Subject: Survey vehicles for our coastal and lake stations

Hello,

We run a group of marine research stations and need a torpedo-shaped autonomous underwater vehicle. It should map the seabed with side-scan sonar, hold its survey lines by measuring its speed over the bottom, and log water properties. At the surface it needs satellite position and Wi-Fi; below, an acoustic link. We would take about 40 a year.

It must work to 100 m and run 8 hours on a charge at about 1 m/s, with 2 m/s available against a tide. If power fails, it must float up by itself. We work in the sea and in fresh lakes, and the change between them has to be made on the quay with the hull shut.

Two people launch it from a small boat. It should weigh no more than 42 kg, be no longer than 2.6 m, and pass through a 330 mm wide launching chute. If one person lets go, the other's hold must carry the whole vehicle, even hanging on end. Ropes and weed are common, so whatever drives it needs guarding.

Each project brings its own instruments, up to 3 kg, to be carried dry. Some have small sensors that must reach the water, so please leave spare openings. Fitting a payload must not upset the trim.

Our boats have a 24 V supply good for 8 A. The vehicle should recharge overnight (12 hours) from that, without being opened.

Our station workshops have hand tools, a lathe and a mill, and no specialist staff. They must be able to reach the batteries and electronics without cutting cables loose. This is a premium instrument: losing one costs us more than building it well, but we do not want money spent on tooling that 40 a year cannot repay.

Regards,
Stations equipment office

# The design

**What the brief turns into**

- 100 m of water is 1.0 MPa on every shell, seal and shaft.
- At 37.7 kg (estimate), one handle may have to carry 37.7 × 9.81 = 370 N, upward or along the hull.
- Eight hours from the battery fixes the average power. Weight and displacement must agree within a few hundred grams.

Stations below are in mm from the stern, and heights are from the hull's axis.

**Diving and hull layout**

1. *Dive by speed and fins.* A buoyancy pump would let the vehicle hover, but adds a pump, a valve and another opening to the sea. A survey vehicle is always moving, so it stays slightly buoyant, the fins hold it down, and it rises when the propeller stops.

2. *One dry tube, 147 outside and 140 inside.* The eight packs stand in two banks of four, each 80.6 wide and 58 high. Centred, they would fit a 100 bore. In the 140 bore they sit 21 below the axis, which lowers the centre of gravity by 5.1 kg × 21 / 37.7 = 2.8 mm. A vehicle without a keel fin needs that.

3. *Wall 3.5, aluminium 6061.* Taken as a long tube, it buckles at E/(4(1 − ν²)) × (t/r)³ = 18,960 × (3.5/71.75)³ = 2.2 MPa. A 2.5 wall gives 0.8 MPa by the same sum, and would have to lean on the rings at its ends. Hoop stress is only 1.0 × 73.5/3.5 = 21 MPa. Wound carbon would be lighter but needs bonded metal ends. Aluminium takes its seal bores directly and leads heat into the sea.

4. *Five sections: tail, aft tube, midsection, forward tube, nose.* Rings inside three seams, and a spigot on the tail at the fourth, carry two O-rings for each bore, squeezed 20%, and twelve M3 screws a row. Outside clamp bands would stand in the flow, and threaded tubes would twist the looms. The screws pierce a wider 142 band, so the O-rings pass no hole edges.

**Getting sensors through a thin wall**

5. A 3.5 wall cannot hold a seal bore and blind threads. The ports therefore sit in two rings, each 12 thick, shrunk into the forward tube and the nose shell and welded through the wall. Eight covered ports with 20 bores are spare. Two more carry the water probe and the modem's transducer.

6. The midsection is one thick aluminium piece with flats inside for the M16 fittings. A V notch underneath holds four velocity-log transducers, sloped 20° along and 15° across, so each beam stands 25° off plumb.

7. The mast is printed PA12, potted solid round its aerial and lamps. The resin also plugs its stainless foot, so a broken mast does not flood the hull.

**Thrust and steering**

8. *One propeller and four separate fins.* Two thrusters would steer at rest, but double the motors and shaft seals. Four fins steer, pitch and cancel the propeller's roll.

9. The motor gives 0.6 N m at 3,000 rpm (190 W) and drives directly. With 75 pitch, 2 m/s needs 1,600 rpm before slip. Two 608 bearings take thrust both ways, besides the sea's push of 1.0 × π × 4² = 50 N. Two lip seals rated at 25 bar face 10 bar.

10. The bronze propeller runs in a PA12 ring with just under 3 of tip clearance. The ring alone would let rope in from ahead. Sixteen bars, 3 thick, therefore slope back at 37° to the axis, from a small ring round the tail's tip out to the big ring's front edge. The widest opening is 2π × 68/16 − 3 = 24. Bars and rings are printed as one piece, which goes on before the propeller.

11. A fin has about 0.0069 m² outside the hull. At 2 m/s and a lift coefficient of 1 it carries 14 N. Acting at mid-chord, 17 behind the shaft, that needs 0.24 N m, with friction in bushes and seals on top. Each servo gives 0.3 continuously, which leaves 0.06 for friction, and 0.8 at stall for short hard turns. The sea also presses each fin shaft inward with 50 N, so friction must be measured at 1.0 MPa before release; above 0.06, the servo must be stronger.

12. A knock of 100 N on the fin's tip bends the 8 shaft at the outer bush: 100 × 81.5 / 49.5 = 165 MPa. From ahead, the cross-pin hole at radius 70 governs: 100 × 76 / 23.1 = 329 MPa. Cold-drawn 316 starts at a yield of 350, which is too close, so the bar must be ordered in grade C800, with 500.

**Energy and heat**

13. Eight 95 Wh packs hold 760 Wh, or 95 W for eight hours. Computers, sonar, log, modem and compass take 23 W, leaving about 70 W for propulsion, servos and losses.

14. Each pack has its own 1 A charger. 95/14.4 = 6.6 Ah takes 6.6 hours plus the final taper. The 24 V input draws 6.1 A through a wet socket.

15. Six aluminium bars with soft pads carry heat from the aft tray and charger deck to the tubes.

**Weight that moves with the job**

16. Five plates and six shims, 3 kg in all, hang under the nose tray at station 1,966. They come out as payload goes in at the same station.

17. Sea water adds about 37.2 × 0.025 = 0.93 kg of lift. Two steel bars on the keel rail cancel it and come off by two screws for lakes. Smaller rail weights set the pitch.

**Lifting without piercing the hull**

18. Each handle is held by two steel straps. Pegs in blind pockets 1.5 deep stop it sliding when the vehicle hangs on end. Screwed feet would need thick pads or holes in the pressure wall.

19. The bar is 7 × 24 over a 174 opening. Simply supported, it sees 370 × 174/4 / 187 = 86 MPa.

20. Its middle stands 50.5 off the hull, for gloved hands. At 27.5 a poor grip could drop the vehicle. The height loads the straps more: when the vehicle hangs by the fore handle, the pull leans 29° outward and lifts one end of the handle by 370 × sin 29°/2 + 370 × cos 29° × 50.5/214 = 166 N. That adds at most 16 MPa to the strap there. The taller handles also take 0.1 kg from the float margin and 0.4 mm from the righting lever.

**Making 40 a year**

- Shells, rings, tail and bulkhead: turned 6061, then milled and drilled. Round shapes need no tooling.
- Trays, cradle and decks: 5052 sheet, laser-cut; trays and cradle are then bent.
- Fins, mast, shroud and fairing: printed PA12. 160 fins a year do not repay a mould.
- Propeller: investment cast, then drilled, reamed and slotted.
- Shafts and mast foot: turned 316. Straps and struts: laser-cut and bent 316.
- Chassis discs: milled acetal, which slides in the tubes.
- Bought: motor, servos, coupling, bearings, seals, packs, computers, drive, converter, sensors, wet sockets, relief valve and zincs.

**Cables, assembly and service**

1. Fit sensors, sockets and mast to the midsection, and lead the looms through while both ends are open.
2. Add rings, discs, trays, packs and boards. Plug their leads in the open.
3. Slide on both tubes. Build the nose on its own ring, push in its three plugs and close the seam.
4. Build the tail with shaft, servos and motor. Its loom coils round the motor and ends in two plugs for the sockets on the aft tray's last disc.
5. Close the tail, test under vacuum, then add fins, nose cap, handles, sonar array and keel rail. Trim in water.

For service, twelve screws and three plugs free the nose. Twelve more free the tube over the batteries, and twelve on the nose's own ring free its shell over the electronics there. The aft electronics are reached by taking off the tail, with its two plugs, and then the aft tube; the sonar lead outside is unplugged and untaped first. No cable tie is cut.

**Check against the brief**

| Target | Verdict |
|---|---|
| Length 2.6 m | met, 2.31 m |
| Width 330 mm | met, 292 mm over the fins |
| Mass 42 kg | met by estimate, 37.7 kg; to be weighed |
| 100 m | tubes have a factor of 2.2; whole hull to be pressure-tested |
| 8 h at 1 m/s; 2 m/s | to be tested in water |
| Floats up | 38.2 kg displaced against 37.7 kg, both estimates; a thin margin, to be tested in sea and lake; if it falls short, ballast must come off the keel rail |
| Sea to lake, hull shut | met, two screws |
| Payload 3 kg, trim kept | weight met; trim to be tested |
| Spare openings | met, eight |
| 24 V, 8 A, overnight | current met, 6.1 A; charging time to be tested |
| One hold carries all | bar met, 86 MPa against a yield of 240 for 6061-T6; strapped handle to be load-tested, and its grip tried with gloves on |
| Propeller guarded | guard fitted: a ring round the blade tips, and swept bars ahead with openings of 24 mm at most; rope and weed from ahead, and the thrust lost, to be tested |
| Sonar, bottom speed, water log, surface and acoustic links | fitted; performance to be tested |
| Service without cutting cables loose | met; one outside lead is untaped for the aft tube |
| 40 a year, no costly tooling | processes suit it; not costed |

Trade-offs I accept, except the first two, which must change:

- The righting lever is small: an estimated 8.6 mm at sea, and 3.6 mm in a lake with full payload. Payload should hang low. In the lake it rights the hull with at most 36.6 × 9.81 × 0.0036 = 1.3 N m, less than the motor's peak of 1.5, so the drive's torque must be limited until the fins grip.
- There is no stop button outside, so the propeller could start while a hand is near it on deck. A magnet switch in the mast must cut the drive's supply without help from the computer, and its magnet stays on until the vehicle is in the water and goes back on before it is lifted out.
- The port rings rely on leak-tight welds, so every one is tested.
- The converter's 250 W allows the motor's peak torque only up to 1,400 rpm.

Open points, which the model below does not show yet:

- The drive's cut-off: the magnet switch itself has to open the line that keeps the drive's supply on, and a broken lead must stop the drive too. The circuit for this, on the lamp board and the control board, has to be worked out. No vehicle is released before it is in.
- The limit on the drive's torque until the fins grip.
- Grade C800 for the fin shafts' bar.

design.py (build123d, millimetres) builds the pieces and their assembly, and ends with product, the parts list, where each made piece names the folder of its shop programs. Its other words: bodies: what moves as one, the first standing still; joins: how the copies of a body hold; joints: a tree, each at 0 in the pose drawn; order: each copy with the way it comes from, and how far; show: about six seconds of the product at work; stands: false if it is held, hung or bolted down; yearly: how many are made in a year; spec: the ratings, loads, sizes and flows of such a product; drives: what moves each axis; tools: tool points with their payload; balances: it walks, flies, swims or balances; harnesses: wires and cables with their ends, holds and runs, cut to length. Part 1 of 4:

FILE: design.py
"""Torpedo-shaped survey vehicle: ringed propeller, four servo fins, dry hull rated to 100 m.

X is the station along the hull, from the shroud's rear edge. Clock angles count from the top toward starboard.
Pieces that sit in the hull's wall are built with Z outward, and Z is their distance from the hull's axis.
"""
from functools import cache
from math import acos, asin, atan2, cos, degrees, hypot, pi, radians, sin, sqrt, tan

from build123d import *


# Hull
HULL_R = 73.5
SEAL_R = 70
SLIP = 0.05  # play a side at the finished spigots
ANODISE_RISE = 0.02  # hard anodising stands this far out of the turned face
COATED_SLIP = SLIP + 2 * ANODISE_RISE  # play as turned, where spigot and bore are both anodised afterwards
SPIGOT_R, SPIGOT_L = SEAL_R - COATED_SLIP, 32
LEAD_L, LEAD_R = 3, 1  # 18 degree lead-in for O-rings
BAND_L, BAND_R = 9.5, SEAL_R + LEAD_R  # the screws pierce a 142 band ahead of the lead-in, which the O-rings pass untouched
GLANDS = {3.5: (2.8, 4.8), 2.5: (2, 3.4), 2: (1.6, 2.7), 1.5: (1.2, 2)}  # cord: depth and width of its gland (ISO 3601-2)
SPIGOT_SEALS = (16.5, 24.5)  # from the seam
TAIL_X, MID_AFT_X, MID_FORE_X, NOSE_X, CAP_X = 264, 795, 1029, 1788, 2185  # seams
SEAM_SCREW = 7  # from the seam to its row of screws
SEAM_CLOCKS = range(0, 360, 30)
PRY_CLOCKS, PRY_W, NOTCH_W = (195, 345), 10, 3  # slots in the tubes' ends to lever a seam open; a vacuum draws it shut
INDEX_CLOCK, INDEX_AT, INDEX_PIN, INDEX_DEPTH = 315, 3, (2.5, 8), 6  # a pin in each spigot lets its seam shut one way only
SINK = 0.15  # countersunk heads lie this far under the skin
CLEAR = {2: 2.4, 3: 3.4, 4: 4.5, 5: 5.5}  # clearance holes
PITCH = {2: 0.4, 3: 0.5, 4: 0.7, 5: 0.8, 6: 1}
BLIND_M3, BLIND_M4, SEAM_TAP = 5.5, 9.2, 6.5  # depth of blind threads, which never break into the dry hull
STEM_D, STEM_PITCH, STEM_L = 16, 1.5, 11  # M16 x 1.5 stems of transducers, charge socket and mast foot
BOOT_D, BOOT_L = 7, 15  # moulded relief on a transducer's lead
FACE_SEAL_W, FACE_SEAL_H = 2.7, 1.6  # recess for a 2 mm O-ring round a stem
ANODE_D, ANODE_H, ANODE_TAP, TAIL_ANODE = 30, 8, 7.4, (208, 225, 66)  # zincs on bare spot faces; station, clock and seat of the tail's
QUARTERS, DIAGONALS = (0, 90, 180, 270), (45, 135, 225, 315)

# Tail cone
TIP_AFT, TIP_MID, TIP_SEAM = (54, 13.6), (84, 29.7), (109, 42.2)  # station, radius
CONE_AFT, CONE_KNEE, CONE_FORE = (135, 52.6), (163, 60.7), (212, 69.5)
TIP_BORE_R, TIP_END_X, TIP_SEALS, TIP_WALL, TIP_TAP = 38, 139, (128, 134), 6.7, 8.3
TIP_BAND_L = 12.5
TIP_SCREW, TIP_SCREW_LEAN, TIP_CLOCKS = (116, 45.3), 23, range(0, 360, 72)
TIP_HOLLOW_R, TIP_HOLLOW_D, TIP_HOLLOW_L = 23.5, 18, 42  # lightening holes between its screws
CONE_ROOM_R, PLATE_R, PLATE_X, PLATE_T, PLATE_BOLT_R = 47, 60, 228, 6, 53.5
PLATE_RELIEF = 0.5  # the motor plate runs free until it reaches its seat
PLATE_WINDOW_R, PLATE_WINDOW_D, PLATE_WINDOW_EDGE = 40, 18, 0.8  # ways for the servo leads

# Propeller drive
SHAFT_R, SHAFT_END_R, SHAFT_COLLAR_R = 4, 3.98, 5
SHAFT_AFT_X, SHAFT_STEP_X, SHAFT_FORE_X, CENTRE_HOLE = 8, 24, 209, 2
STUD_D, STUD_HOLE_D, STUD_THREAD_X, PROP_WASHER_T = 5, 5.3, 20, 1  # the nut draws the floor of the hub's bore onto the shaft's step, clear of the pin
HUB_SEAT_R = 3.995  # 8 g6, ground, for the coupling; the fore bearing slides over it
BEARING_R, BEARING_W, BEARING_XS = 11, 7, (82, 126)  # 608
PRESS, BEARING_PLAY = 0.004, 0.005  # a side: the inner rings are tight on the shaft, the outer ones slide in a 22 H7 bore
TRACK_R, CHROME = 3.97, 0.02  # the seal track and its hard chrome; the aft bearing passes over both
LIP_SEAL_XS = (63, 70)
CIRCLIP_R, CIRCLIP_T, CIRCLIP_GROOVE = 11.5, 1, 1.1  # DIN 472 22 x 1
PIN_X, PIN_D, PIN_L = 50, 2.5, 18
PIN_SLOT_X = PIN_X - PIN_D / 2 - 0.5
HUB_AFT, HUB_FORE, HUB_TAPER, PIN_SLOT = (18, 10), (52.5, 13), 4, (21, 3)
PROP_X, PROP_PITCH, BLADES, BLADE_ROOT_R = 32, 75, 3, 1.5
BLADE_ROWS = [(8, 20, 5), (20, 28, 4.2), (35, 34, 3.4), (48, 31, 2.8), (56, 20, 2.2), (59.6, 9, 1.8)]  # radius, chord, thickness
COUPLING_R, COUPLING_HUB_L, COUPLING_GAP, COUPLING_FLANGE_T, COUPLING_RING_L = 12.5, 12, 10, 4, 7  # jaw coupling, size 13
COUPLING_CONE, COUPLING_BOLT_R, COUPLING_SCREWS, COUPLING_HEAD = (5.6, 5), 9, 6, (4.1, 2.2)  # screws from the jaws' side draw a ring up each hub's slit cone
JAWS, JAW_ROOT_R, SPIDER_T, SPIDER_BORE_R = 3, 6.5, 8, 5
MOTOR_X, MOTOR_L, MOTOR_R, MOTOR_SIDE, MOTOR_FLANGE = PLATE_X + PLATE_T, 100, 28, 57, 5
MOTOR_PILOT_D, MOTOR_HOLES, MOTOR_SHAFT_L = 38.1, 47.14, 21  # NEMA 23
MAGNET_X, MAGNET_R, MAGNET_L, MOTOR_CAP_R, MOTOR_LEAD_X = MOTOR_X + 14, 14, 54, 27, MOTOR_X + 11

# Shroud and struts
SHROUD_L, SHROUD_BORE_R, SHROUD_AFT_R, SHROUD_CREST = 59, 62.5, 64.8, (48, 72)
GUARD_BARS, GUARD_BAR_T = 16, 3  # swept bars keep rope off the propeller
GUARD_BAR = ((53.2, 65.6), (56.8, 70.4), (98.5, 38.7), (91, 35.5))  # station and radius of its corners, from the shroud's lip to the guard's ring
GUARD_RING = ((90, 33.6), (100, 38.6), (100, 40.1), (90, 37.6))  # it stands just clear of the tail's tip
STRUT_T, STRUT_W, STRUT_BEND_R = 4, 5, 5
STRUT_TAP = 6.8
STRUT_PAD_L, STRUT_PAD_W, STRUT_HOLES = 13, 22, 12
STRUT_AFT, STRUT_FORE = (36, 68.5), (158, 56.5)  # station and seat radius of each pad
STRUT_TAIL_X, STRUT_KNEES = 20, (50, 144)

# Fins
FIN_X, FIN_TIP_R, FIN_TRAIL_X = 163, 146, 106
FIN_ROWS = [(50, 209.4, 12.8), (FIN_TIP_R, 174, 10)]  # radius, station of the leading edge, thickness
FIN_ROOT_R, FIN_HEEL, FIN_TOE = 67, (51, 60), (202, 70)
FIN_SCREW_R, FIN_SCREW_SKEW, FIN_THREAD_L = 92, 11, 10.5
FIN_PIN_R, FIN_PIN_L, FIN_FLAT = 70, 24, 2.5  # a cross pin drives the fin; its screw stands in a notch and only keeps it on
FIN_RANGE, PLANE_SET = 30, 5
FIN_POSE = (0, -PLANE_SET, 0, PLANE_SET)
GLAND_R, GLAND_SEAT, GLAND_TOP = 20, 54.5, 64.5
GLAND_THREAD_D, GLAND_PITCH, GLAND_FOOT, GLAND_SEALS = 20, 1, 47, (54.1, 57.4)
GLAND_RELIEF = (52.1, 53.1)  # a plain land above it backs the face seal
GLAND_PIN_R = 14  # holes for a pin spanner
FIN_SEAL_DEPTH = 1.3  # 13% squeeze on a turning shaft
INSERT_D, INSERT_L = 4, 4  # heat-set inserts M3
BUSH_R, BUSH_L, BUSH_FLANGE_R, BUSH_FLANGE_T = 5, 5.5, 7.5, 1
STOCK_D, STOCK_R = 8, 3.98  # fin shaft: its bores, its own radius
STOCK_FOOT, STOCK_TOP, COLLAR_R = 39, 100, 5.5
E_CLIP, E_CLIP_Z, E_CLIP_GROOVE = (6, 12, 0.7), 45.15, 0.75  # DIN 6799 6: groove, outside, thickness; behind the inner bush it keeps the shaft in
COUPLER_R, COUPLER_FOOT, COUPLER_TOP = 7.5, 35.3, 44.9
COUPLER_PIN_Z, COUPLER_PIN_L, COUPLER_SLOT_W, COUPLER_SLOT_Z, COUPLER_LEAD = 42.5, 14, 2.53, 41.1, 0.5  # a cross pin drives in the coupler's slot
SERVO_L, SERVO_W, SERVO_NOSE, SERVO_FOOT, SERVO_TOP = 30, 12, 6, 7.5, 33.5
SERVO_EARS, SERVO_HOLES, SERVO_EAR_T, SERVO_LEAD_R = 42, 36, 2, 30
SERVO_GROMMET = (2, 3.4, 5, 0.6)  # bore, neck, flange and its thickness; they let a servo centre on its fin shaft
SERVO_MID = SERVO_L / 2 - SERVO_NOSE
SPLINE_R, SPLINE_ROOT_R, SPLINE_TEETH, SPLINE_FOOT, SPLINE_TOP = 2.95, 2.7, 25, 35, 38.2  # 25T servo spline
CARRIER_X, CARRIER_HALF, CARRIER_WINDOW_W, CARRIER_HOLES, CARRIER_PILOT_L = 148, 22, 19, 35, 2
CARRIER_BORE_D, CARRIER_BELL_D, CARRIER_BELL_X, CARRIER_TAP = 12, 28, 195, 6
AXIS_Z = FIN_TIP_R

# Coupling rings and chassis
RING_BORE_R, RING_FLANGE_R, RING_FLANGE_T, CHASSIS_BOLT_R = 61, 52, 8, 56.5
RING_MOUTH_R, RING_MOUTH_L = 63, 18  # bored lighter beyond its screws; 4.2 of wall stay under the grooves
DISC_R, DISC_T, DISC_WINDOW_R, NOSE_WINDOW_R, DISC_BAR = 69.5, 10, 50, 43, (-22, 2)
TAB_W, TAB_HOLES, TAB_HOLE_Z, TAB_EDGE = 120, 104, -14, 8
WALL_TAB_H, END_STOP_W = 32, 64  # the cradle hangs by tabs on its walls; those on its floor only stop the packs
SHEET_T, SHEET_R = 2, 2
TRAY_HALF, TRAY_LIP, TRAY_RELIEF = 65.5, 14, 7
AFT_TRAY = (360, MID_AFT_X - SPIGOT_L - DISC_T)
PACK_L, PACK_W, PACK_H, PACK_PITCH, PACK_SOCKET = 270, 20, 58, 20.2, 120
FINGER_HOLE, FINGER_PITCH = (60, 66), 130  # in the cradle's floor, to push the packs up
FOAM_SIZE, FOAM_T, FOAM_GAP, FOAM_END_Z = (24, 76), 5, 3.5, -33
CRADLE_X = MID_FORE_X + SPIGOT_L + DISC_T + SHEET_T + FOAM_GAP + PACK_L
CRADLE = (CRADLE_X - PACK_L - FOAM_GAP - SHEET_T, CRADLE_X + PACK_L + FOAM_GAP + SHEET_T)
NOSE_TRAY = (NOSE_X + SPIGOT_L + DISC_T, 2066)
CRADLE_FLOOR, CRADLE_HALF, CRADLE_BRIM, DECK_SCREW_Y = -50, 40.6, 61, 55
DECK_Z = CRADLE_FLOOR + PACK_H + FOAM_GAP
DECK_TOP, CLAMP_X, CHARGER_X = DECK_Z + SHEET_T, 1130, 1555
BAR_L, BAR_H, BAR_Y, BAR_SCREWS = 90, 12, 51.5, (-35, 35)  # heat bars lead the losses from tray and charger deck into the hull
GAP_PAD_T, GAP_PAD_ROOM = 1.5, 1.3  # the soft pad on each bar, and its room under the tube
TRAY_BARS = [(450, 1), (480, -1), (635, 1), (635, -1)]  # station, side
DECKS = {"Pack clamp": (CLAMP_X, 30, (0,)), "Board deck": (CRADLE_X, 180, (-60, 60)), "Charger deck": (CHARGER_X, 116, BAR_SCREWS)}  # station, length, screws
LEAK_Z, LEAK_SIZE = -60, (10, 24, 4)
TIE_H, TRAY_TIE_Y, DECK_TIE_Y = 3.6, 47, 52
CLINCH_D, STANDOFF_H, BOARD_T, BOARD_INSET, BOARD_HOLE_D = 4.2, 10, 1.6, 5, 3.2
BALLAST_X, BALLAST_SIZE, BALLAST_HOLES, BALLAST_DROP = 1966, (160, 80), (116, 40), 20
BALLAST_T, BALLAST_PLATES, SHIM_T, SHIMS = 5, 5, 0.8, 6  # 500 g and 80 g each, 3 kg in all
SHIM_Z = -SHEET_T - BALLAST_DROP
BALLAST_Z = SHIM_Z - SHIMS * SHIM_T
BALLAST_FOOT = BALLAST_Z - BALLAST_PLATES * BALLAST_T
TAIL_SOCKETS = {"Servo socket": ("Micro-Fit 2x6", -6, 44), "Motor socket": ("Mini-Fit 2x4", -10, -42)}  # plug, y, z; they face the tail's seam
PANEL_SIZE, PANEL_HOLES, PANEL_EAR_T = (22, 14), 32, 3
AIR_HOLES, AIR_HOLE_D = ((-36, 18), (36, 18)), 20

# Midsection
MID_X = (MID_AFT_X + MID_FORE_X) / 2
MID_FLOOR, MID_CORNER_R = -38, 20
MID_HOLLOW_R, MID_HOLLOW_L, MID_HOLLOW_ROOF, MID_HOLLOW_CORNER_R = 67, 30, 4, 9  # a lightening pocket under each end of the floor
MID_WALLS = {0: 58, 45: 58, 90: 58, 270: 60, 315: 64}  # clock and distance of each flat inside
NOTCH_Z, NOTCH_SLOPE = -52, 20
BEAM_D, BEAM_H, BEAM_ALONG, BEAM_ACROSS = 30, 8, 21, 18  # velocity log transducers
BEAM_POCKET_D, BEAM_HOLE_L, BEAM_PIN_R = 30.4, 17, 13  # each screws in by an M10 x 1 stem onto an O-ring, with a pin spanner
BEAM_TILT, BEAM_SINK = 15, 4  # each leans inward across its slope, so that four beams cross and fan out 25 degrees off plumb
DECK_FLAT, DECK_FLAT_Z = (868, 990), 70
TRACKER_X, TRACKER, MODEM_HEAD = 896, (22, 68), (20, 57)  # station; radius and height of the upper and the lower transducer
TRACKER_COLLAR = (26, 5)
DEPTH_X, DEPTH_CLOCK = 962, 45
CHARGE_X, CHARGE_CLOCK, CHARGE_SEAT, CHARGE_SEAT_D = 975, 270, 71.5, 30
MID_ANODE_X, SONAR_X, SONAR_ELBOW = 932, 890, (26, 8)  # beside the charge socket; length and height of the sonar plug's outlet

# Ports
PORT_XS, PORT_CLOCKS = (1715, 2110), (60, 120, 240, 300)
FORWARD_CLOCKS = (0, 180, *PORT_CLOCKS)
PORT_R, PORT_HOLE_R, PORT_BOLT_R, PORT_SCREWS = 19, 19.2, 14.75, 8
PORT_HEAD_Z, PORT_HEAD_D, ADAPTER_TOP = 70.2, 6.2, 82
PORT_SEAT, PORT_BORE_R, PORT_FOOT, PORT_SEAL_Z, PORT_LEAD = 66.5, 10, 58, 62, 0.8
# The ports sit in thick rings, shrunk into the plain tubes. A girth weld through the wall, each side of the ports, seals each ring;
# the welds are dressed flush under the paint, and the ports are cut afterwards
PORT_RING_L, PORT_RING_BEVEL, PORT_RING_SHRINK = 52, 8, 0.02
GAUGE_THREAD_D, GAUGE_THREAD_L, GAUGE_L = 10, 9, 18  # M10 x 1
ADAPTER_BORE_D, PROBE_FOOT = 10.2, 52  # the water probe's M10 x 1 stem passes through to a nut, so that it can be aimed

# Mast
MAST_X = 963
MAST_ROWS = [(DECK_FLAT_Z, 930, 984, 15), (216, 920, 974, 15), (226, 894, 975, 19)]  # height, aft and fore station, half width
MAST_NOSE, MAST_FLAT = 11, 20  # of the section: its round nose and its straight flank
MAST_LID_Z, MAST_CROWN = 243, [(893, 248), (945, 255), (976, 254)]
LAMP_X, LAMP_Z, LENS_W, LENS_H, LENS_T = 955, 185, 18, 27, 3
WELL_L, WELL_W, WELL_TOP, AERIAL_SIDE, AERIAL_H, AERIAL_ROOM = 23, 14, 229, 25, 9, 28
FOOT_R, FOOT_FLANGE_R, FOOT_END, FOOT_FLANGE_TOP, FOOT_TOP = 9, 12, 48, 74, 118
FOOT_RELIEF = (60, 63)  # the thread ends deep in the wall; above it the plain 16 shank backs the face seal
FOOT_BORE_R, FOOT_CUP_R, FOOT_CUP_Z = 3.5, 6, 90  # the sea presses the potting onto this step
POUR_X, POUR_SIZE = 938, (12, 5, 18)  # the resin's way past the aerial
MAST_DOWEL, MAST_DOWEL_Z, MAST_PIN_X = (4, 10), 80, 939
BOND = 0.1  # glue line

# Nose
OGIVE_X, OGIVE_R, NOSE_R = 2131, 640, 62
OGIVE_END = acos((OGIVE_R - HULL_R) / (OGIVE_R - NOSE_R))
NOSE_CENTRE_X = OGIVE_X + (OGIVE_R - NOSE_R) * sin(OGIVE_END)
LENGTH = NOSE_CENTRE_X + NOSE_R
BULKHEAD_R, BULKHEAD_CUP_R, BULKHEAD_WEB, CAP_WALL = 67, 52, 9, 3.5  # spigot 134 H8
CAP_SPIGOT_L, CAP_ROOM_R, CAP_ROOM_X = 15, 44, 2266  # the cap floods
CAP_BOLT_R, CAP_CLOCKS, CAP_SEAT, CAP_KEYHOLE_D = 63, (67.5, 112.5, 247.5, 292.5), 35, 6
CAP_SLOT_X, CAP_SLOT_L = CAP_X + CAP_SEAT + 4, 28
FLOOD_X, FLOOD_D = 2257, 5
BULKHEAD_ROOM_R, BULKHEAD_STOP_R, BULKHEAD_STOP_T, PORT_RING_STOP_R = 60, 65, 3, 68.5

# Fairing and conductivity sensor
FAIRING_BASE = 64
FAIRING_ROWS = [(1632, 11, 94), (1650, 21, 105), (1685, 29, 114), (1720, 28, 108), (1745, 21, 98), (1760, 9, 86)]  # station, half width, top
FAIRING_SCREWS = [(1650, 84, 16), (1705, 89, 21.5)]  # station, height, seat
PROBE_X, PROBE_Z, PROBE_D = 1608, 82, 10
PROBE_BLOCKS = [(1642, 1692, 8, 76.5, 90), (1682, 1727, 12, ADAPTER_TOP, 98)]  # from, to, half width, bottom, top

# Handles, straps and keel strips
HANDLE_XS, HANDLE_L, HANDLE_W, HANDLE_TOP, HANDLE_GAP, HANDLE_BAR, HANDLE_EDGE = (537, 1398), 264, 24, 131, 174, 7, 2  # room for gloved hands
STRAP_SPAN, STRAP_W, STRAP_T, STRAP_BEND_R = 214, 12.5, 0.8, 1.5
SADDLE_TOP, SLIT_W = 80, 3  # a strap slides sideways into a slit in the handle's foot
HANDLE_FOOT, PAD_SIZE, PAD_T = 75.5, (38, 20), 2.5
PEG, PEG_SPAN, PEG_DEPTH, PEG_PLAY = (6, 10), 240, 1.5, 0.2  # two pegs key each handle into blind pockets of its tube
PEG_XS = [x + side * PEG_SPAN / 2 for x in HANDLE_XS for side in (-1, 1)]
KEEL_NUT_T, TAKE_UP = 2.5, 5  # a thin nut clamps the keel to the starboard ear; the port ear stands off it with 400 N in the strap
KEEL_W, KEEL_Z, EAR_LEAD, STRAP_BOLT_Z = 20, -86, 1, -80
EAR_Z = KEEL_Z
SHOE_H, SHOE_T = 13, 2 * STRAP_BEND_R  # round-edged flat bar, which fills the bend of the starboard ear
LUG_W, LUG_T, LUG_FOOT_T, LUG_ROOT_R = 12, 6, 4.4, 1.6  # the solid lug behind the port ear
LUG_REACH, LUG_TOE = 24, (4, 2)  # its foot runs this far under the keel; length and height of the toe
STRAP_XS = [x + side * STRAP_SPAN / 2 for x in HANDLE_XS for side in (-1, 1)]
SADDLE_EDGE = (HANDLE_W / 2 - HANDLE_EDGE, SADDLE_TOP - HANDLE_EDGE)
SADDLE_ANGLE = degrees(atan2(*SADDLE_EDGE) + acos((HULL_R - HANDLE_EDGE) / hypot(*SADDLE_EDGE)))
EAR_YS = (KEEL_W / 2, KEEL_W / 2 + KEEL_NUT_T + TAKE_UP)  # starboard, port
EAR_ANGLES = [degrees(asin((y + STRAP_T + STRAP_BEND_R) / hypot(HULL_R + STRAP_T + STRAP_BEND_R, EAR_LEAD)) + atan2(EAR_LEAD, HULL_R + STRAP_T + STRAP_BEND_R))
    for y in EAR_YS]
ARRAY, ARRAY_TONGUE = (365, 730), 20
ARRAY_LEAD_X = 705  # its lead runs up the port side to the midsection
RAIL, RAIL_RELIEF_W, RAIL_SCREW_X = (1075, 1660), 10, 1090
RAIL_TOP = -sqrt(HULL_R**2 - (RAIL_RELIEF_W / 2) ** 2)
WEIGHT_X, WEIGHT_SIZE = 1443, (24, 20, 5)
KEEL_BAR = (40, 12)  # sea and rail weights are cut from it, and lie within the rail's height
SEA_X, SEA_L, SEA_SWEEP, SEA_HOLES, SEA_TAP = 1170, 140, 45, 80, 12  # at the balance point; mean length
RAIL_WEIGHT_L = 30
RAIL_HOLES = [1325 + 35 * k for k in range(10) if k != 5]
RAIL_WEIGHTS = {3: 1, 4: 1, 6: -1}  # as trimmed: hole, and port (1) or starboard (-1)

# Boards: station, side (1 on top of its sheet, -1 under it), height of that face, length, width
BOARDS = {
    "Control board": (450, 1, 0, 120, 80),
    "Power board": (632, -1, -SHEET_T, 110, 76),
    "Battery board": (CRADLE_X, 1, DECK_TOP, 170, 84),
    "Charger board": (CHARGER_X, 1, DECK_TOP, 112, 64),
}
CHARGER_STANDOFF_H, CHARGER_PAD = 6, (86, 54, 4.5)  # the charger board lies low, on a soft pad that leads its 8 W into the deck
CHARGE_PEGS = ((80.3, 3.3), (80.3, -4.4))  # holes for the pegs of the side-entry Micro-Fit header on the battery board
NOSE_BOARD, NOSE_POST = (80, 76), (5.5, 10, 6)  # it faces the nose seam; flats, height and stud of its posts
NOSE_PLUGS = {"spine": (19, -6), "lower": (-2, 10), "probe": (-22, -12)}  # y and z of the headers at which the nose parts
LAMP_BOARD = (26, 76)
LAMP_BOARD_Z = WELL_TOP - LAMP_BOARD[1] / 2
LAMP_HEADER, LAMP_PLUG = (4, -33), (8.6, 12.4, 4.6)  # its place on the board, and its size with the plug in
BOARD_SIZES = {**{name: row[3:] for name, row in BOARDS.items()}, "Nose board": NOSE_BOARD, "Lamp board": LAMP_BOARD}

# Bought electronics: station, y, side, height of its seat, size, and sockets on its lid (plug, x, y)
MODULES = {
    "Main computer": (590, 0, 1, 0, (100, 72, 22), {
        "sonar": ("JST GH 4", -38, 24), "supply": ("JST XH 2", -22, 24), "payload": ("JST PH 6", -2, 24), "serial": ("JST GH 6", 18, 24),
        "shore": ("JST PH 4", 36, 24),
        "control": ("JST GH 5", -40, -4), "log": ("JST PH 5", 38, 0), "wifi": ("U.FL", 0, -30), "gnss": ("U.FL", 26, -30)}),
    "Log electronics": (705, 0, 1, 0, (60, 60, 16), {"host": ("JST PH 5", -19, 0),
        **{f"beam {k + 1}": ("JST GH 2", 18, y) for k, y in enumerate((-7, -21, 21, 7))}}),
    "Motor drive": (425, -26, -1, -SHEET_T, (70, 50, 26),
        {"phases": ("JST VH 3", -24, -16), "hall": ("JST PH 5", -22, -3), "command": ("JST GH 4", -22, 12), "supply": ("XT30", 18, -14)}),
    "Sonar electronics": (425, 26, -1, -SHEET_T, (70, 50, 26), {"array": ("JST GH 5", 10, 14), "host": ("JST GH 6", 24, -6)}),
    "Drive converter": (500, -13, -1, -SHEET_T, (70, 60, 16), {"out": ("XT30", -16, 0), "in": ("XT60", 18, 0)}),
    "Acoustic modem": (1870, 0, 1, 0, (60, 70, 18), {"lower": ("JST GH 2", -20, 0), "upper": ("JST GH 3", 10, 24), "host": ("JST GH 4", 20, -4)}),
    "Payload computer": (BALLAST_X, 0, 1, 0, (100, 72, 22), {"host": ("JST PH 6", 0, 24), "probe": ("JST GH 5", 0, -24)}),
    "Compass": (2046, 0, 1, 0, (28, 36, 14), {"host": ("JST GH 6", 0, 8)}),
}
MODULE_INSET = 5  # tapped holes in its base, from the edges
SOCKETS = {  # pitch, added length, width, depth
    "JST GH": (1.25, 1.3, 4.2, 3), "JST PH": (2, 1.8, 4.5, 4.5), "JST XH": (2.5, 2.3, 5.7, 5), "JST VH": (3.96, 0, 8.5, 7),
    "XT30": (0, 10.2, 5.2, 6), "XT60": (0, 15.5, 8.2, 8), "U.FL": (0, 3, 3, 0.8), "Micro-Fit 2x6": (0, 18.9, 6.9, 6), "Mini-Fit 2x4": (0, 18, 9.6, 9),
}
TRAY_WAYS = [(378, -44), (520, 46), (560, 47)]  # where the looms change sides
TRAY_GROMMET = (12, 16, 21, 2)  # bore, neck, flange and its thickness

FROM_BASE = (Align.CENTER, Align.CENTER, Align.MIN)
FROM_TOP = (Align.CENTER, Align.CENTER, Align.MAX)
FLIP = Rot(180, 0, 0)


# Sketches and features that several pieces share

def via(*point):
    """Marks a point of an outline that an arc passes through."""
    return ("via", point)


def outline(*points):
    """A closed sketch through corners (u, v) or (u, v, chamfer), with arcs where via() stands between two."""
    with BuildSketch() as sketch:
        with BuildLine():
            last, middle = points[0][:2], None
            for point in (*points[1:], points[0]):
                if point[0] == "via":
                    middle = point[1]
                    continue
                if middle:
                    ThreePointArc(last, middle, point[:2])
                else:
                    Line(last, point[:2])
                last, middle = point[:2], None
        make_face()
        for u, v, size in (p for p in points if len(p) == 3):
            chamfer(sketch.vertices().sort_by_distance((u, v))[0], size)
    return sketch.sketch


def grooves(places, bore_r, cord, land_r=None):
    """Corners of the O-ring grooves in a spigot that seals in a bore, in rising order."""
    depth, width = GLANDS[cord]
    land, floor = land_r or bore_r - COATED_SLIP, bore_r - depth
    return [p for a in sorted(places) for p in ((a - width / 2, land), (a - width / 2, floor), (a + width / 2, floor), (a + width / 2, land))]


def mouth(x, way, bore=SEAL_R, band=BAND_L):
    """The screw band and lead-in of a seal bore that opens at x and runs forward (1) or aft (-1), from the face inward."""
    return [(x, bore + LEAD_R, 0.3), (x + way * band, bore + LEAD_R), (x + way * (band + LEAD_L), bore)]


def collar(x, way, bore=SEAL_R, band=BAND_L):
    """Where a spigot steps down from its screw band to its seals."""
    return [(x + way * (band - 0.5), bore + LEAD_R - COATED_SLIP), (x + way * (band - 0.5 + LEAD_L), bore - COATED_SLIP)]


def centre_hole(end, way):
    """Corners of the 60 degree centre in a shaft that runs on forward (1) or back (-1) from that end."""
    return [(end + way * CENTRE_HOLE, 0), (end, CENTRE_HOLE / sqrt(3))][::way]


def polar(radius, clock, height=0):
    """A point across the hull, as (y, z), about a centre at that height."""
    return (-radius * sin(radians(clock)), height + radius * cos(radians(clock)))


def radial(x, clock, radius=0):
    """The place at a station and clock angle, with Z outward."""
    return Pos(x, 0, 0) * Rot(clock, 0, 0) * Pos(0, 0, radius)


def axial(x, y=0, z=0, way=1):
    """The place on a face across the hull, with Z forward (1) or aft (-1)."""
    return Pos(x, y, z) * Rot(0, 90 * way, 0)


def seam_row(x, radius=HULL_R - SINK):
    return [radial(x, clock, radius) for clock in SEAM_CLOCKS]


def corners(length, width, inset=0):
    return [(i * (length / 2 - inset), j * (width / 2 - inset)) for i in (-1, 1) for j in (-1, 1)]


def tap_holes(places, d, depth, blind=True):
    """Tapped holes; a blind one is drilled two pitches deeper."""
    with Locations(*places):
        Cylinder(d / 2, depth, align=FROM_TOP, mode=Mode.SUBTRACT)
        if blind:
            Cylinder((d - PITCH[d]) / 2, depth + 2 * PITCH[d], align=FROM_TOP, mode=Mode.SUBTRACT)


def drill_holes(places, d, depth):
    with Locations(*places):
        Cylinder(d / 2, depth, align=FROM_TOP, mode=Mode.SUBTRACT)


def sunk_holes(places, d, depth):
    """Clearance holes, countersunk for ISO 10642 heads whose tops lie at the places."""
    with BuildPart() as cutter:
        revolve(Plane.ZX * outline((-depth, 0), (-depth, CLEAR[d] / 2), (CLEAR[d] / 2 - 1.12 * d, CLEAR[d] / 2), (0.5, 1.12 * d + 0.5), (0.5, 0)), Axis.Z)
    with Locations(*places):
        add(cutter.part, mode=Mode.SUBTRACT)


def spot_faces(places, d, height=25):
    with Locations(*places):
        Cylinder(d / 2, height, align=FROM_BASE, mode=Mode.SUBTRACT)


def stem_holes(places, d, depth):
    """Threaded holes with the recess for a face seal."""
    drill_holes(places, d + 2 * FACE_SEAL_W, FACE_SEAL_H)
    drill_holes(places, d, depth)


def index_clock(seam):
    """The ring behind the midsection is turned end over end, which brings its pins under the flank."""
    return (180 - INDEX_CLOCK) % 360 if seam == MID_AFT_X else INDEX_CLOCK


def index_seat(seam, way, bore=SEAL_R):
    return radial(seam + way * INDEX_AT, index_clock(seam), bore + LEAD_R)


def index_holes(*places):
    drill_holes(places, INDEX_PIN[0], INDEX_DEPTH)


def end_notches(aft, fore, pry_clocks=PRY_CLOCKS):
    """At both ends of a shell: the notch for the index pin, and the pry slots."""
    with BuildSketch() as index:
        SlotCenterToCenter(2 * INDEX_AT, NOTCH_W)
    with BuildSketch() as pry:
        SlotOverall(PRY_W, NOTCH_W, rotation=90)
    for x in (aft, fore):
        for clock, slot in ((index_clock(x), index), *[(clock, pry) for clock in pry_clocks]):
            extrude(radial(x, clock, SEAL_R) * slot.sketch, 5, both=True, mode=Mode.SUBTRACT)


def anode_seat(place):
    spot_faces([place], ANODE_D + 1)
    tap_holes([place], 4, ANODE_TAP)


def port_screws(height):
    return [Pos(0, 0, height) * at for at in PolarLocations(PORT_BOLT_R, PORT_SCREWS, 180 / PORT_SCREWS).local_locations]


def port_seats(places):
    """Spot face, seal bore and tapped holes of a port."""
    with BuildPart() as cutter:
        revolve(Plane.ZX * outline((50, 0), (50, PORT_BORE_R), (PORT_SEAT, PORT_BORE_R, PORT_LEAD), (PORT_SEAT, PORT_HOLE_R), (HULL_R + 1, PORT_HOLE_R),
            (HULL_R + 1, 0)), Axis.Z)
    with Locations(*places):
        add(cutter.part, mode=Mode.SUBTRACT)
    tap_holes([at * screw for at in places for screw in port_screws(PORT_SEAT)], 3, BLIND_M3)


def bent_strip(points, thickness, radius):
    """The section of a sheet whose middle runs through the points, with its inside bend radius."""
    with BuildSketch() as sketch:
        with BuildLine() as middle:
            FilletPolyline(*points, radius=radius + thickness / 2)
        sweep(middle.wire().perpendicular_line(thickness, 0), middle.wire())
    return sketch.sketch


def ogive(x):
    """The point of the nose's outline at a station."""
    return (x, HULL_R - OGIVE_R + sqrt(OGIVE_R**2 - (x - OGIVE_X) ** 2))


TIP_SCREWS = [radial(TIP_SCREW[0], clock, TIP_SCREW[1]) * Rot(0, -TIP_SCREW_LEAN, 0) * Pos(0, 0, -SINK) for clock in TIP_CLOCKS]
SHROUD_SEATS, CONE_SEATS = ([radial(x, clock, r) * Pos(0, side * STRUT_HOLES / 2) for clock in DIAGONALS for side in (-1, 1)]
    for x, r in (STRUT_AFT, STRUT_FORE))
SERVO_SEATS = [radial(FIN_X + SERVO_MID + side * SERVO_HOLES / 2, clock, CARRIER_HALF) for clock in QUARTERS for side in (-1, 1)]
BEAMS = ((-1, -1), (1, -1), (1, 1), (-1, 1))
BEAM_SEATS = [Pos(MID_X, 0, NOTCH_Z) * Rot(0, way * NOTCH_SLOPE, 0) * Pos(way * BEAM_ALONG, side * BEAM_ACROSS) * Rot(180 - side * BEAM_TILT, 0, 0)
    * Pos(0, 0, -BEAM_SINK) for way, side in BEAMS]
BEAM_FLOORS = [at * Pos(0, 0, -BEAM_H) for at in BEAM_SEATS]
FLAT_SIDE = Rot(0, 0, FIN_SCREW_SKEW) * Rot(0, -90, 0)  # Z is the way that the fin's screw comes from
BULKHEAD_FACE_X = CAP_X - CAP_SPIGOT_L - 1
ANODES = [radial(*TAIL_ANODE), *[radial(x, CHARGE_CLOCK, CHARGE_SEAT) for x in (MID_ANODE_X, PORT_XS[0])]]
WET_SOCKETS = [radial(x, CHARGE_CLOCK, CHARGE_SEAT) for x in (CHARGE_X, SONAR_X)]


def seat_of(x, y, side, height):
    return Pos(x, y, height) * Rot(0 if side > 0 else 180, 0, 0)


def module_seat(name):
    return seat_of(*MODULES[name][:4])


def socket_place(module, name):
    """On a module's lid; the heavy plugs stand across it."""
    plug, x, y = MODULES[module][5][name]
    return Pos(x, y, MODULES[module][4][2]) * Rot(0, 0, 0 if plug.startswith("JST") else 90)


def module_holes(name):
    return [module_seat(name) * Pos(*p) for p in corners(*MODULES[name][4][:2], MODULE_INSET)]


def board_seat(name):
    x, side, height = BOARDS[name][:3]
    return seat_of(x, 0, side, height)


def board_holes(name):
    return [board_seat(name) * Pos(*p) for p in corners(*BOARDS[name][3:], BOARD_INSET)]


def on_sheet(start, end, table):
    """The boards or modules that stand between two stations."""
    return [name for name, row in table.items() if start < row[0] < end]


def equipment_holes(start, end):
    for name in on_sheet(start, end, MODULES):
        drill_holes(module_holes(name), CLEAR[3], SHEET_T)
    for name in on_sheet(start, end, BOARDS):
        drill_holes(board_holes(name), CLINCH_D, SHEET_T)


# Tail

def tail_housing_section():
    end = TAIL_X + SPIGOT_L
    return outline(
        TIP_SEAM, via(*CONE_AFT), CONE_KNEE, via(*CONE_FORE), (TAIL_X, HULL_R), (TAIL_X, BAND_R - COATED_SLIP), *collar(TAIL_X, 1),
        *grooves([TAIL_X + s for s in SPIGOT_SEALS], SEAL_R, 3.5), (end, SPIGOT_R, 1), (end, PLATE_R + PLATE_RELIEF, 1),
        (MOTOR_X + LEAD_L, PLATE_R + PLATE_RELIEF), (MOTOR_X, PLATE_R), (PLATE_X, PLATE_R), (PLATE_X, CONE_ROOM_R, 0.5),
        (TIP_END_X + CONE_ROOM_R - TIP_BORE_R, CONE_ROOM_R), (TIP_END_X, TIP_BORE_R), *mouth(TIP_SEAM[0], 1, TIP_BORE_R, TIP_BAND_L)[::-1])


def strut_seat(clock):
    with BuildSketch(radial(STRUT_FORE[0] - 4, clock, STRUT_FORE[1])) as seat:
        RectangleRounded(STRUT_PAD_L + 9, STRUT_PAD_W + 1, 3.5)
    return seat.sketch


def make_tail_housing():
    with BuildPart() as housing:
        revolve(tail_housing_section(), Axis.X)
        glands = [radial(FIN_X, clock, GLAND_SEAT) for clock in QUARTERS]
        spot_faces(glands, 2 * GLAND_R + 0.4)
        stem_holes(glands, GLAND_THREAD_D, 12)
        for clock in DIAGONALS:
            extrude(strut_seat(clock), 10, mode=Mode.SUBTRACT)
        tap_holes(CONE_SEATS, 3, STRUT_TAP)
        sunk_holes(TIP_SCREWS, 3, 10)
        tap_holes(seam_row(TAIL_X + SEAM_SCREW, BAND_R), 3, SEAM_TAP)
        index_holes(index_seat(TAIL_X, 1))
        anode_seat(ANODES[0])
        tap_holes([axial(PLATE_X, *polar(PLATE_BOLT_R, clock)) for clock in DIAGONALS], 4, BLIND_M4)
    return housing.part


def tail_tip_section():
    seal, seals_end, bearing, bearings_end = LIP_SEAL_XS[0], LIP_SEAL_XS[1] + BEARING_W, BEARING_XS[0], BEARING_XS[1] + BEARING_W
    seat, bore, land = BEARING_R - PRESS, BEARING_R + BEARING_PLAY, BEARING_R - 2
    return outline(
        (TIP_AFT[0], seat, 0.8), TIP_AFT, via(*TIP_MID), TIP_SEAM, (TIP_SEAM[0], TIP_BORE_R + LEAD_R - COATED_SLIP),
        *collar(TIP_SEAM[0], 1, TIP_BORE_R, TIP_BAND_L), *grooves(TIP_SEALS, TIP_BORE_R, 2.5), (TIP_END_X, TIP_BORE_R - COATED_SLIP, 1), (TIP_END_X, bore, 0.8),
        (bearings_end + CIRCLIP_GROOVE, bore), (bearings_end + CIRCLIP_GROOVE, CIRCLIP_R), (bearings_end, CIRCLIP_R), (bearings_end, bore),
        (bearing, bore), (bearing, land), (seals_end, land), (seals_end, seat),
        (seal, seat), (seal, CIRCLIP_R), (seal - CIRCLIP_GROOVE, CIRCLIP_R), (seal - CIRCLIP_GROOVE, seat))


TIP_HOLLOWS = [axial(TIP_END_X, *polar(TIP_HOLLOW_R, clock + 180)) for clock in TIP_CLOCKS]


def make_tail_tip():
    with BuildPart() as tip:
        revolve(tail_tip_section(), Axis.X)
        tap_holes(TIP_SCREWS, 3, TIP_WALL + TIP_TAP)
        drill_holes(TIP_HOLLOWS, TIP_HOLLOW_D, TIP_HOLLOW_L)
    return tip.part


SHAFT_TRACK = (TIP_AFT[0] + 1, BEARING_XS[0] - 2)  # ground, for the lip seals
SHAFT_SEATS = [(BEARING_XS[0] - 1, BEARING_XS[0] + BEARING_W), (BEARING_XS[1], BEARING_XS[1] + BEARING_W + 1)]  # ground, for the bearings
HUB_SEAT = (SHAFT_SEATS[1][1] + 1, SHAFT_FORE_X)


def propeller_shaft_section(grinding_stock=0):
    (seat_start, collar_aft), (collar_fore, seat_end) = SHAFT_SEATS
    seat, track, hub = (radius + grinding_stock for radius in (SHAFT_R + PRESS, TRACK_R, HUB_SEAT_R))
    return outline(
        *centre_hole(SHAFT_AFT_X, 1), (SHAFT_AFT_X, STUD_D / 2, 0.6), (SHAFT_STEP_X, STUD_D / 2), (SHAFT_STEP_X, SHAFT_END_R, 0.2),
        (SHAFT_TRACK[0] - 1, SHAFT_END_R), (SHAFT_TRACK[0], track), (SHAFT_TRACK[1], track),
        (seat_start, seat), (collar_aft, seat), (collar_aft, SHAFT_COLLAR_R), (collar_fore, SHAFT_COLLAR_R),
        (collar_fore, seat), (seat_end, seat), (HUB_SEAT[0], hub), (SHAFT_FORE_X, hub, 0.7 + grinding_stock), *centre_hole(SHAFT_FORE_X, -1))


def make_propeller_shaft():
    """Its 316 is cold-drawn bar"""
    with BuildPart() as shaft:
        revolve(propeller_shaft_section(), Axis.X)
        drill_holes([radial(PIN_X, 0, SHAFT_R)], PIN_D, 2 * SHAFT_R)
    return shaft.part


def blade_plane(radius):
    """The plane of a blade's section, with its X along the chord; a right-handed screw."""
    return Plane(Pos(PROP_X, 0, radius) * Rot(0, 0, degrees(atan2(PROP_PITCH, 2 * pi * radius)) - 90))


def blade_section(chord, thickness):
    """Two arcs that run into round edges."""
    edge = thickness / 5
    slope = 2 * atan2(thickness / 2 - edge, chord / 2 - edge)
    x, y = chord / 2 - edge + edge * sin(slope), edge * cos(slope)
    return outline((-x, -y), via(0, -thickness / 2), (x, -y), via(chord / 2, 0), (x, y), via(0, thickness / 2), (-x, y), via(-chord / 2, 0))


def make_propeller(machined=True):
    with BuildPart() as blade:
        loft([blade_plane(radius) * blade_section(chord, thickness) for radius, chord, thickness in BLADE_ROWS])
    with BuildPart() as propeller:
        revolve(outline((HUB_AFT[0], 0), HUB_AFT, (HUB_AFT[0] + HUB_TAPER, HUB_FORE[1]), HUB_FORE, (HUB_FORE[0], 0)), Axis.X)
        with Locations(*[Rot(k * 360 / BLADES, 0, 0) for k in range(BLADES)]):
            add(blade.part)
        fillet(propeller.edges(Select.NEW), BLADE_ROOT_R)
        if machined:
            with BuildSketch(Plane.YZ.offset(PIN_SLOT_X)):
                SlotOverall(*PIN_SLOT, rotation=90)  # for the drive pin
            extrude(amount=5, mode=Mode.SUBTRACT)
            drill_holes([axial(HUB_FORE[0])], 2 * SHAFT_R, HUB_FORE[0] - SHAFT_STEP_X)
            drill_holes([axial(SHAFT_STEP_X)], STUD_HOLE_D, SHAFT_STEP_X - HUB_AFT[0])
    return propeller.part


def make_shroud():
    with BuildPart() as shroud:
        revolve(outline((0, SHROUD_BORE_R), (0, SHROUD_AFT_R), via(24, 69.9), SHROUD_CREST, via(52, 72), (56.5, 71.5), via(SHROUD_L, 69), (57.5, 66.3),
            via(48, 63.4), (39, SHROUD_BORE_R)), Axis.X)
        with BuildSketch(*[radial(STRUT_AFT[0], clock, STRUT_AFT[1]) for clock in DIAGONALS]):
            RectangleRounded(STRUT_PAD_L + 0.8, STRUT_PAD_W + 0.8, 3.4)  # seats for the struts
            Rectangle(SHROUD_L, STRUT_W + 0.8)
        extrude(amount=5, mode=Mode.SUBTRACT)
        with Locations(*[radial(STRUT_KNEES[0] + 5, clock, STRUT_AFT[1] - 1.8) for clock in DIAGONALS]):
            Box(12, STRUT_W + 0.8, 5, align=FROM_BASE, mode=Mode.SUBTRACT)  # where they dip toward the cone
        drill_holes(SHROUD_SEATS, INSERT_D, INSERT_L + 1)
        for k in range(GUARD_BARS):  # they pass on either side of the struts
            extrude(radial(0, (k + 0.5) * 360 / GUARD_BARS) * (Plane.XZ * outline(*GUARD_BAR)), GUARD_BAR_T / 2, both=True)
        revolve(outline(*GUARD_RING), Axis.X)
    return shroud.part


STRUT_TOPS = [Pos(x, side * STRUT_HOLES / 2, r + STRUT_T) for x, r in (STRUT_AFT, STRUT_FORE) for side in (-1, 1)]


def strut_plan(span=STRUT_FORE[0] - STRUT_AFT[0]):
    """A strut from above, with its two pads a span apart."""
    with BuildSketch() as plan:
        with Locations(((STRUT_TAIL_X + STRUT_AFT[0] + span) / 2, 0)):
            SlotOverall(STRUT_AFT[0] + span - STRUT_TAIL_X, STRUT_W)
        with Locations((STRUT_AFT[0], 0), (STRUT_AFT[0] + span, 0)):
            RectangleRounded(STRUT_PAD_L, STRUT_PAD_W, 3)
    return plan.sketch


def make_strut():
    high, low = STRUT_AFT[1] + STRUT_T / 2, STRUT_FORE[1] + STRUT_T / 2
    with BuildPart() as strut:
        side = bent_strip([(STRUT_TAIL_X - 1, high), (STRUT_KNEES[0], high), (STRUT_KNEES[1], low), (STRUT_FORE[0] + STRUT_PAD_L, low)], STRUT_T, STRUT_BEND_R)
        extrude(Plane.XZ * side, STRUT_PAD_W, both=True)
        extrude(strut_plan(), HULL_R + 5, dir=(0, 0, 1), mode=Mode.INTERSECT)
        drill_holes(STRUT_TOPS, CLEAR[3], STRUT_T)
    return strut.part


def foil(lead, thickness):
    """A fin's section: a round nose, arched flanks and a blunt trailing edge."""
    crest, nose = (FIN_TRAIL_X + lead) / 2 + 6, thickness / 5
    return outline((FIN_TRAIL_X, -0.7), via(crest, -thickness / 2), (lead - nose, -nose * 1.2), via(lead, 0), (lead - nose, nose * 1.2),
        via(crest, thickness / 2), (FIN_TRAIL_X, 0.7))


FIN_THREAD = Pos(0, 0, FIN_SCREW_R) * FLAT_SIDE * Pos(0, 0, FIN_THREAD_L)
FIN_PIN, COUPLER_PIN = axial(0, 0, FIN_PIN_R), axial(0, 0, COUPLER_PIN_Z)

def make_fin():
    trail, step, toe = FIN_TRAIL_X - FIN_X, -GLAND_R - 0.8, FIN_TOE[0] - FIN_X
    with BuildPart() as fin:
        loft([Pos(-FIN_X, 0, radius) * foil(lead, thickness) for radius, lead, thickness in FIN_ROWS], ruled=True)
        root = outline((trail - 1, 40), (trail - 1, FIN_HEEL[0]), (step, FIN_HEEL[1]), (step, FIN_ROOT_R), (16, FIN_ROOT_R), (toe, FIN_TOE[1]),
            (toe + 10, FIN_TOE[1]), (toe + 10, 40))
        extrude(Plane.XZ * root, 10, both=True, mode=Mode.SUBTRACT)
        drill_holes([Pos(0, 0, STOCK_TOP + 2)], STOCK_D, STOCK_TOP - GLAND_TOP)
        with Locations((0, 0, FIN_PIN_R + PIN_D)):
            Box(FIN_PIN_L + 1, PIN_D, 10, align=FROM_TOP, mode=Mode.SUBTRACT)  # snug on the cross pin
        drill_holes([FIN_THREAD], INSERT_D, FIN_THREAD_L)
        spot_faces([FIN_THREAD], INSERT_D + 0.4, 45)  # the way for insert and key
    return fin.part


def fin_gland_section():
    width, (low, high) = GLANDS[1.5][1], GLAND_RELIEF
    land, floor, thread, seat = STOCK_D / 2 + 0.1, STOCK_R + FIN_SEAL_DEPTH, GLAND_THREAD_D / 2, BUSH_L - BUSH_FLANGE_T + 0.3
    seals = [p for z in GLAND_SEALS[::-1] for p in ((z + width / 2, land), (z + width / 2, floor), (z - width / 2, floor), (z - width / 2, land))]
    return outline(
        (GLAND_FOOT, BUSH_R, 0.3), (GLAND_FOOT, thread, 0.7), (low, thread), (low, thread - 0.7), (high, thread - 0.7), (high, thread),
        (GLAND_SEAT, thread), (GLAND_SEAT, GLAND_R, 0.3),
        (GLAND_TOP, GLAND_R, 0.6), (GLAND_TOP, BUSH_R, 0.3), (GLAND_TOP - seat, BUSH_R), (GLAND_TOP - seat, land), *seals, (GLAND_FOOT + seat, land),
        (GLAND_FOOT + seat, BUSH_R))


def make_fin_gland():
    with BuildPart() as gland:
        revolve(Plane.ZX * fin_gland_section(), Axis.Z)
        drill_holes([Pos(side * GLAND_PIN_R, 0, GLAND_TOP) for side in (-1, 1)], 3, 4)
    return gland.part


def fin_shaft_section():
    under, neck, clip_top = GLAND_TOP + BUSH_FLANGE_T + 0.05, E_CLIP[0] / 2, E_CLIP_Z + E_CLIP_GROOVE
    return outline(
        *centre_hole(STOCK_FOOT, 1), (STOCK_FOOT, STOCK_R, 0.6), (E_CLIP_Z, STOCK_R), (E_CLIP_Z, neck), (clip_top, neck), (clip_top, STOCK_R),
        (under, STOCK_R), (under, COLLAR_R), (FIN_ROOT_R, COLLAR_R), (FIN_ROOT_R, STOCK_R),
        (STOCK_TOP, STOCK_R, 0.6), *centre_hole(STOCK_TOP, -1))


def make_fin_shaft():
    """100 N on the fin's tip bends it with 165 MPa, so its 316 is cold-drawn bar"""
    with BuildPart() as shaft:
        revolve(Plane.ZX * fin_shaft_section(), Axis.Z)
        with Locations(FIN_THREAD * Pos(0, 0, FIN_FLAT - FIN_THREAD_L)):
            Box(4, STOCK_D, 2, align=FROM_BASE, mode=Mode.SUBTRACT)  # notch for the fin's screw
        drill_holes([at * Pos(0, 0, STOCK_D / 2) for at in (FIN_PIN, COUPLER_PIN)], PIN_D, STOCK_D)
    return shaft.part


def spline_points():
    return [polar(SPLINE_ROOT_R if k % 2 else SPLINE_R, k * 180 / SPLINE_TEETH) for k in range(2 * SPLINE_TEETH)]


def fin_coupler_section():
    step = SPLINE_TOP + 0.2
    return outline((COUPLER_FOOT, SPLINE_ROOT_R, 0.4), (COUPLER_FOOT, COUPLER_R), (COUPLER_TOP, COUPLER_R, 0.4), (COUPLER_TOP, STOCK_D / 2, 0.5),
        (step, STOCK_D / 2), (step, SPLINE_ROOT_R))


def make_fin_coupler():
    """It plugs onto the servo's spline and the shaft's cross pin, and is shut in between the two."""
    half, knee = COUPLER_SLOT_W / 2, COUPLER_TOP - COUPLER_LEAD
    flank = [(half, COUPLER_SLOT_Z), (half, knee), (half + COUPLER_LEAD + 1, COUPLER_TOP + 1)]
    with BuildPart() as coupler:
        revolve(Plane.ZX * fin_coupler_section(), Axis.Z)
        with BuildSketch(Plane.XY.offset(COUPLER_FOOT)):
            Polygon(*spline_points(), align=None)
        extrude(amount=5, mode=Mode.SUBTRACT)
        extrude(Plane.YZ * outline(*flank, *[(-y, z) for y, z in flank[::-1]]), COUPLER_R + 1, both=True, mode=Mode.SUBTRACT)
    return coupler.part


def servo_window(clock):
    with BuildSketch(radial(FIN_X + SERVO_MID, clock)) as window:
        RectangleRounded(SERVO_L + 0.6, CARRIER_WINDOW_W, 3.5)
    return window.sketch


def make_servo_carrier():
    with BuildPart() as carrier:
        with BuildSketch(Plane.YZ.offset(CARRIER_X)):
            Rectangle(2 * CARRIER_HALF, 2 * CARRIER_HALF)
        extrude(amount=PLATE_X - CARRIER_X)
        with Locations(axial(PLATE_X)):
            Cylinder(MOTOR_PILOT_D / 2 - SLIP, CARRIER_PILOT_L, align=FROM_BASE)
        chamfer(carrier.edges().sort_by(Axis.X)[-1], 0.4)
        for clock in QUARTERS[:2]:
            extrude(servo_window(clock), CARRIER_HALF, both=True, mode=Mode.SUBTRACT)
        spot_faces([axial(CARRIER_X)], CARRIER_BORE_D, PLATE_X)
        spot_faces([axial(CARRIER_BELL_X)], CARRIER_BELL_D, PLATE_X)
        tap_holes(SERVO_SEATS, 2, CARRIER_TAP)
        tap_holes([axial(PLATE_X, *p) for p in corners(CARRIER_HOLES, CARRIER_HOLES)], 3, 7)
    return carrier.part


def motor_plate_section():
    return outline((PLATE_X, MOTOR_PILOT_D / 2, 0.4), (PLATE_X, PLATE_R - SLIP, 1), (MOTOR_X, PLATE_R - SLIP, 0.4), (MOTOR_X, MOTOR_PILOT_D / 2, 0.4))


def make_motor_plate():
    with BuildPart() as plate:
        revolve(motor_plate_section(), Axis.X)
        drill_holes([axial(MOTOR_X, *polar(PLATE_BOLT_R, clock)) for clock in DIAGONALS], CLEAR[4], PLATE_T)
        drill_holes([axial(MOTOR_X, *polar(PLATE_WINDOW_R, clock)) for clock in QUARTERS], PLATE_WINDOW_D, PLATE_T)
        chamfer(plate.edges(Select.LAST).filter_by(GeomType.CIRCLE), PLATE_WINDOW_EDGE)
        sunk_holes([axial(MOTOR_X - SINK, *p) for p in corners(CARRIER_HOLES, CARRIER_HOLES)], 3, PLATE_T)
        tap_holes([axial(MOTOR_X, *p) for p in corners(MOTOR_HOLES, MOTOR_HOLES)], 4, PLATE_T, blind=False)
    return plate.part


# Pressure hull

def tube_section(aft, fore):
    return outline((aft, HULL_R, 0.3), (fore, HULL_R, 0.3), *mouth(fore, -1), *mouth(aft, 1)[::-1])


FORWARD_PORTS, BOW_PORTS = [radial(PORT_XS[0], clock) for clock in FORWARD_CLOCKS], [radial(PORT_XS[1], clock) for clock in PORT_CLOCKS]


def port_ring_section(x):
    aft, fore, rim = x - PORT_RING_L / 2, x + PORT_RING_L / 2, SEAL_R + PORT_RING_SHRINK
    return outline((aft, PORT_FOOT, PORT_RING_BEVEL), (aft, rim, 0.5), (fore, rim, 0.5), (fore, PORT_FOOT, PORT_RING_BEVEL))


def make_port_ring():
    with BuildPart() as ring:
        revolve(Rot(15, 0, 0) * port_ring_section(PORT_XS[0]), Axis.X)
        port_seats(FORWARD_PORTS)
        tap_holes(ANODES[2:], 4, ANODE_TAP)
    return ring.part


def make_bow_port_ring():
    with BuildPart() as ring:
        revolve(port_ring_section(PORT_XS[1]), Axis.X)
        port_seats(BOW_PORTS)
    return ring.part


def peg_pockets(stations):
    spot_faces([radial(x, 0, HULL_R - PEG_DEPTH) for x in stations], PEG[0] + PEG_PLAY)


def aft_tube_section():
    return tube_section(TAIL_X, MID_AFT_X)


def make_aft_tube():
    with BuildPart() as tube:
        revolve(aft_tube_section(), Axis.X)
        sunk_holes(seam_row(TAIL_X + SEAM_SCREW) + seam_row(MID_AFT_X - SEAM_SCREW), 3, 5)
        end_notches(TAIL_X, MID_AFT_X)
        peg_pockets(PEG_XS[:2])
    return tube.part


def forward_tube_section():
    return tube_section(MID_FORE_X, NOSE_X)


def make_forward_tube():
    with BuildPart() as tube:
        revolve(forward_tube_section(), Axis.X)
        sunk_holes(seam_row(MID_FORE_X + SEAM_SCREW) + seam_row(NOSE_X - SEAM_SCREW), 3, 5)
        port_seats(FORWARD_PORTS)
        end_notches(MID_FORE_X, NOSE_X)
        peg_pockets(PEG_XS[2:])
        spot_faces(ANODES[2:], ANODE_D + 1)
        drill_holes(ANODES[2:], CLEAR[4], HULL_R - SEAL_R)  # between the welds; the thread is in the port ring
    return tube.part


def coupling_ring_section():
    flange, step = SPIGOT_L - RING_FLANGE_T, RING_MOUTH_L - SPIGOT_L
    return outline(
        (-SPIGOT_L, RING_MOUTH_R, 0.5), (-SPIGOT_L, SPIGOT_R, 1), *grooves([-s for s in SPIGOT_SEALS], SEAL_R, 3.5),
        *collar(0, -1)[::-1], *collar(0, 1), *grooves(SPIGOT_SEALS, SEAL_R, 3.5),
        (SPIGOT_L, SPIGOT_R, 1), (SPIGOT_L, RING_FLANGE_R, 0.5), (flange, RING_FLANGE_R), (flange, RING_BORE_R),
        (step, RING_BORE_R, 0.5), (step, RING_MOUTH_R))


RING_PINS = [index_seat(0, way) for way in (-1, 1)]


def make_coupling_ring():
    with BuildPart() as ring:
        revolve(coupling_ring_section(), Axis.X)
        tap_holes(seam_row(-SEAM_SCREW, BAND_R) + seam_row(SEAM_SCREW, BAND_R), 3, SEAM_TAP)
        index_holes(*RING_PINS)
        tap_holes([axial(SPIGOT_L, *polar(CHASSIS_BOLT_R, clock)) for clock in DIAGONALS], 4, RING_FLANGE_T, blind=False)
    return ring.part


def midsection_section():
    aft_floor, fore_floor, bore = MID_AFT_X + SPIGOT_L, MID_FORE_X - SPIGOT_L, -MID_FLOOR - 1
    return outline((MID_AFT_X, HULL_R, 0.3), (MID_FORE_X, HULL_R, 0.3), *mouth(MID_FORE_X, -1), (fore_floor, SEAL_R), (fore_floor, bore), (aft_floor, bore),
        (aft_floor, SEAL_R), *mouth(MID_AFT_X, 1)[::-1])


def midsection_room():
    """Across the hull: it leaves a flat behind each fitting, and a floor over the notch."""
    with BuildSketch() as room:
        Circle(HULL_R)
        with Locations(*[Rot(0, 0, clock) * Pos(0, wall) for clock, wall in {**MID_WALLS, 180: -MID_FLOOR}.items()]):
            Rectangle(2 * HULL_R, HULL_R, align=(Align.CENTER, Align.MIN), mode=Mode.SUBTRACT)
        fillet(room.vertices(), MID_CORNER_R)
    return room.sketch
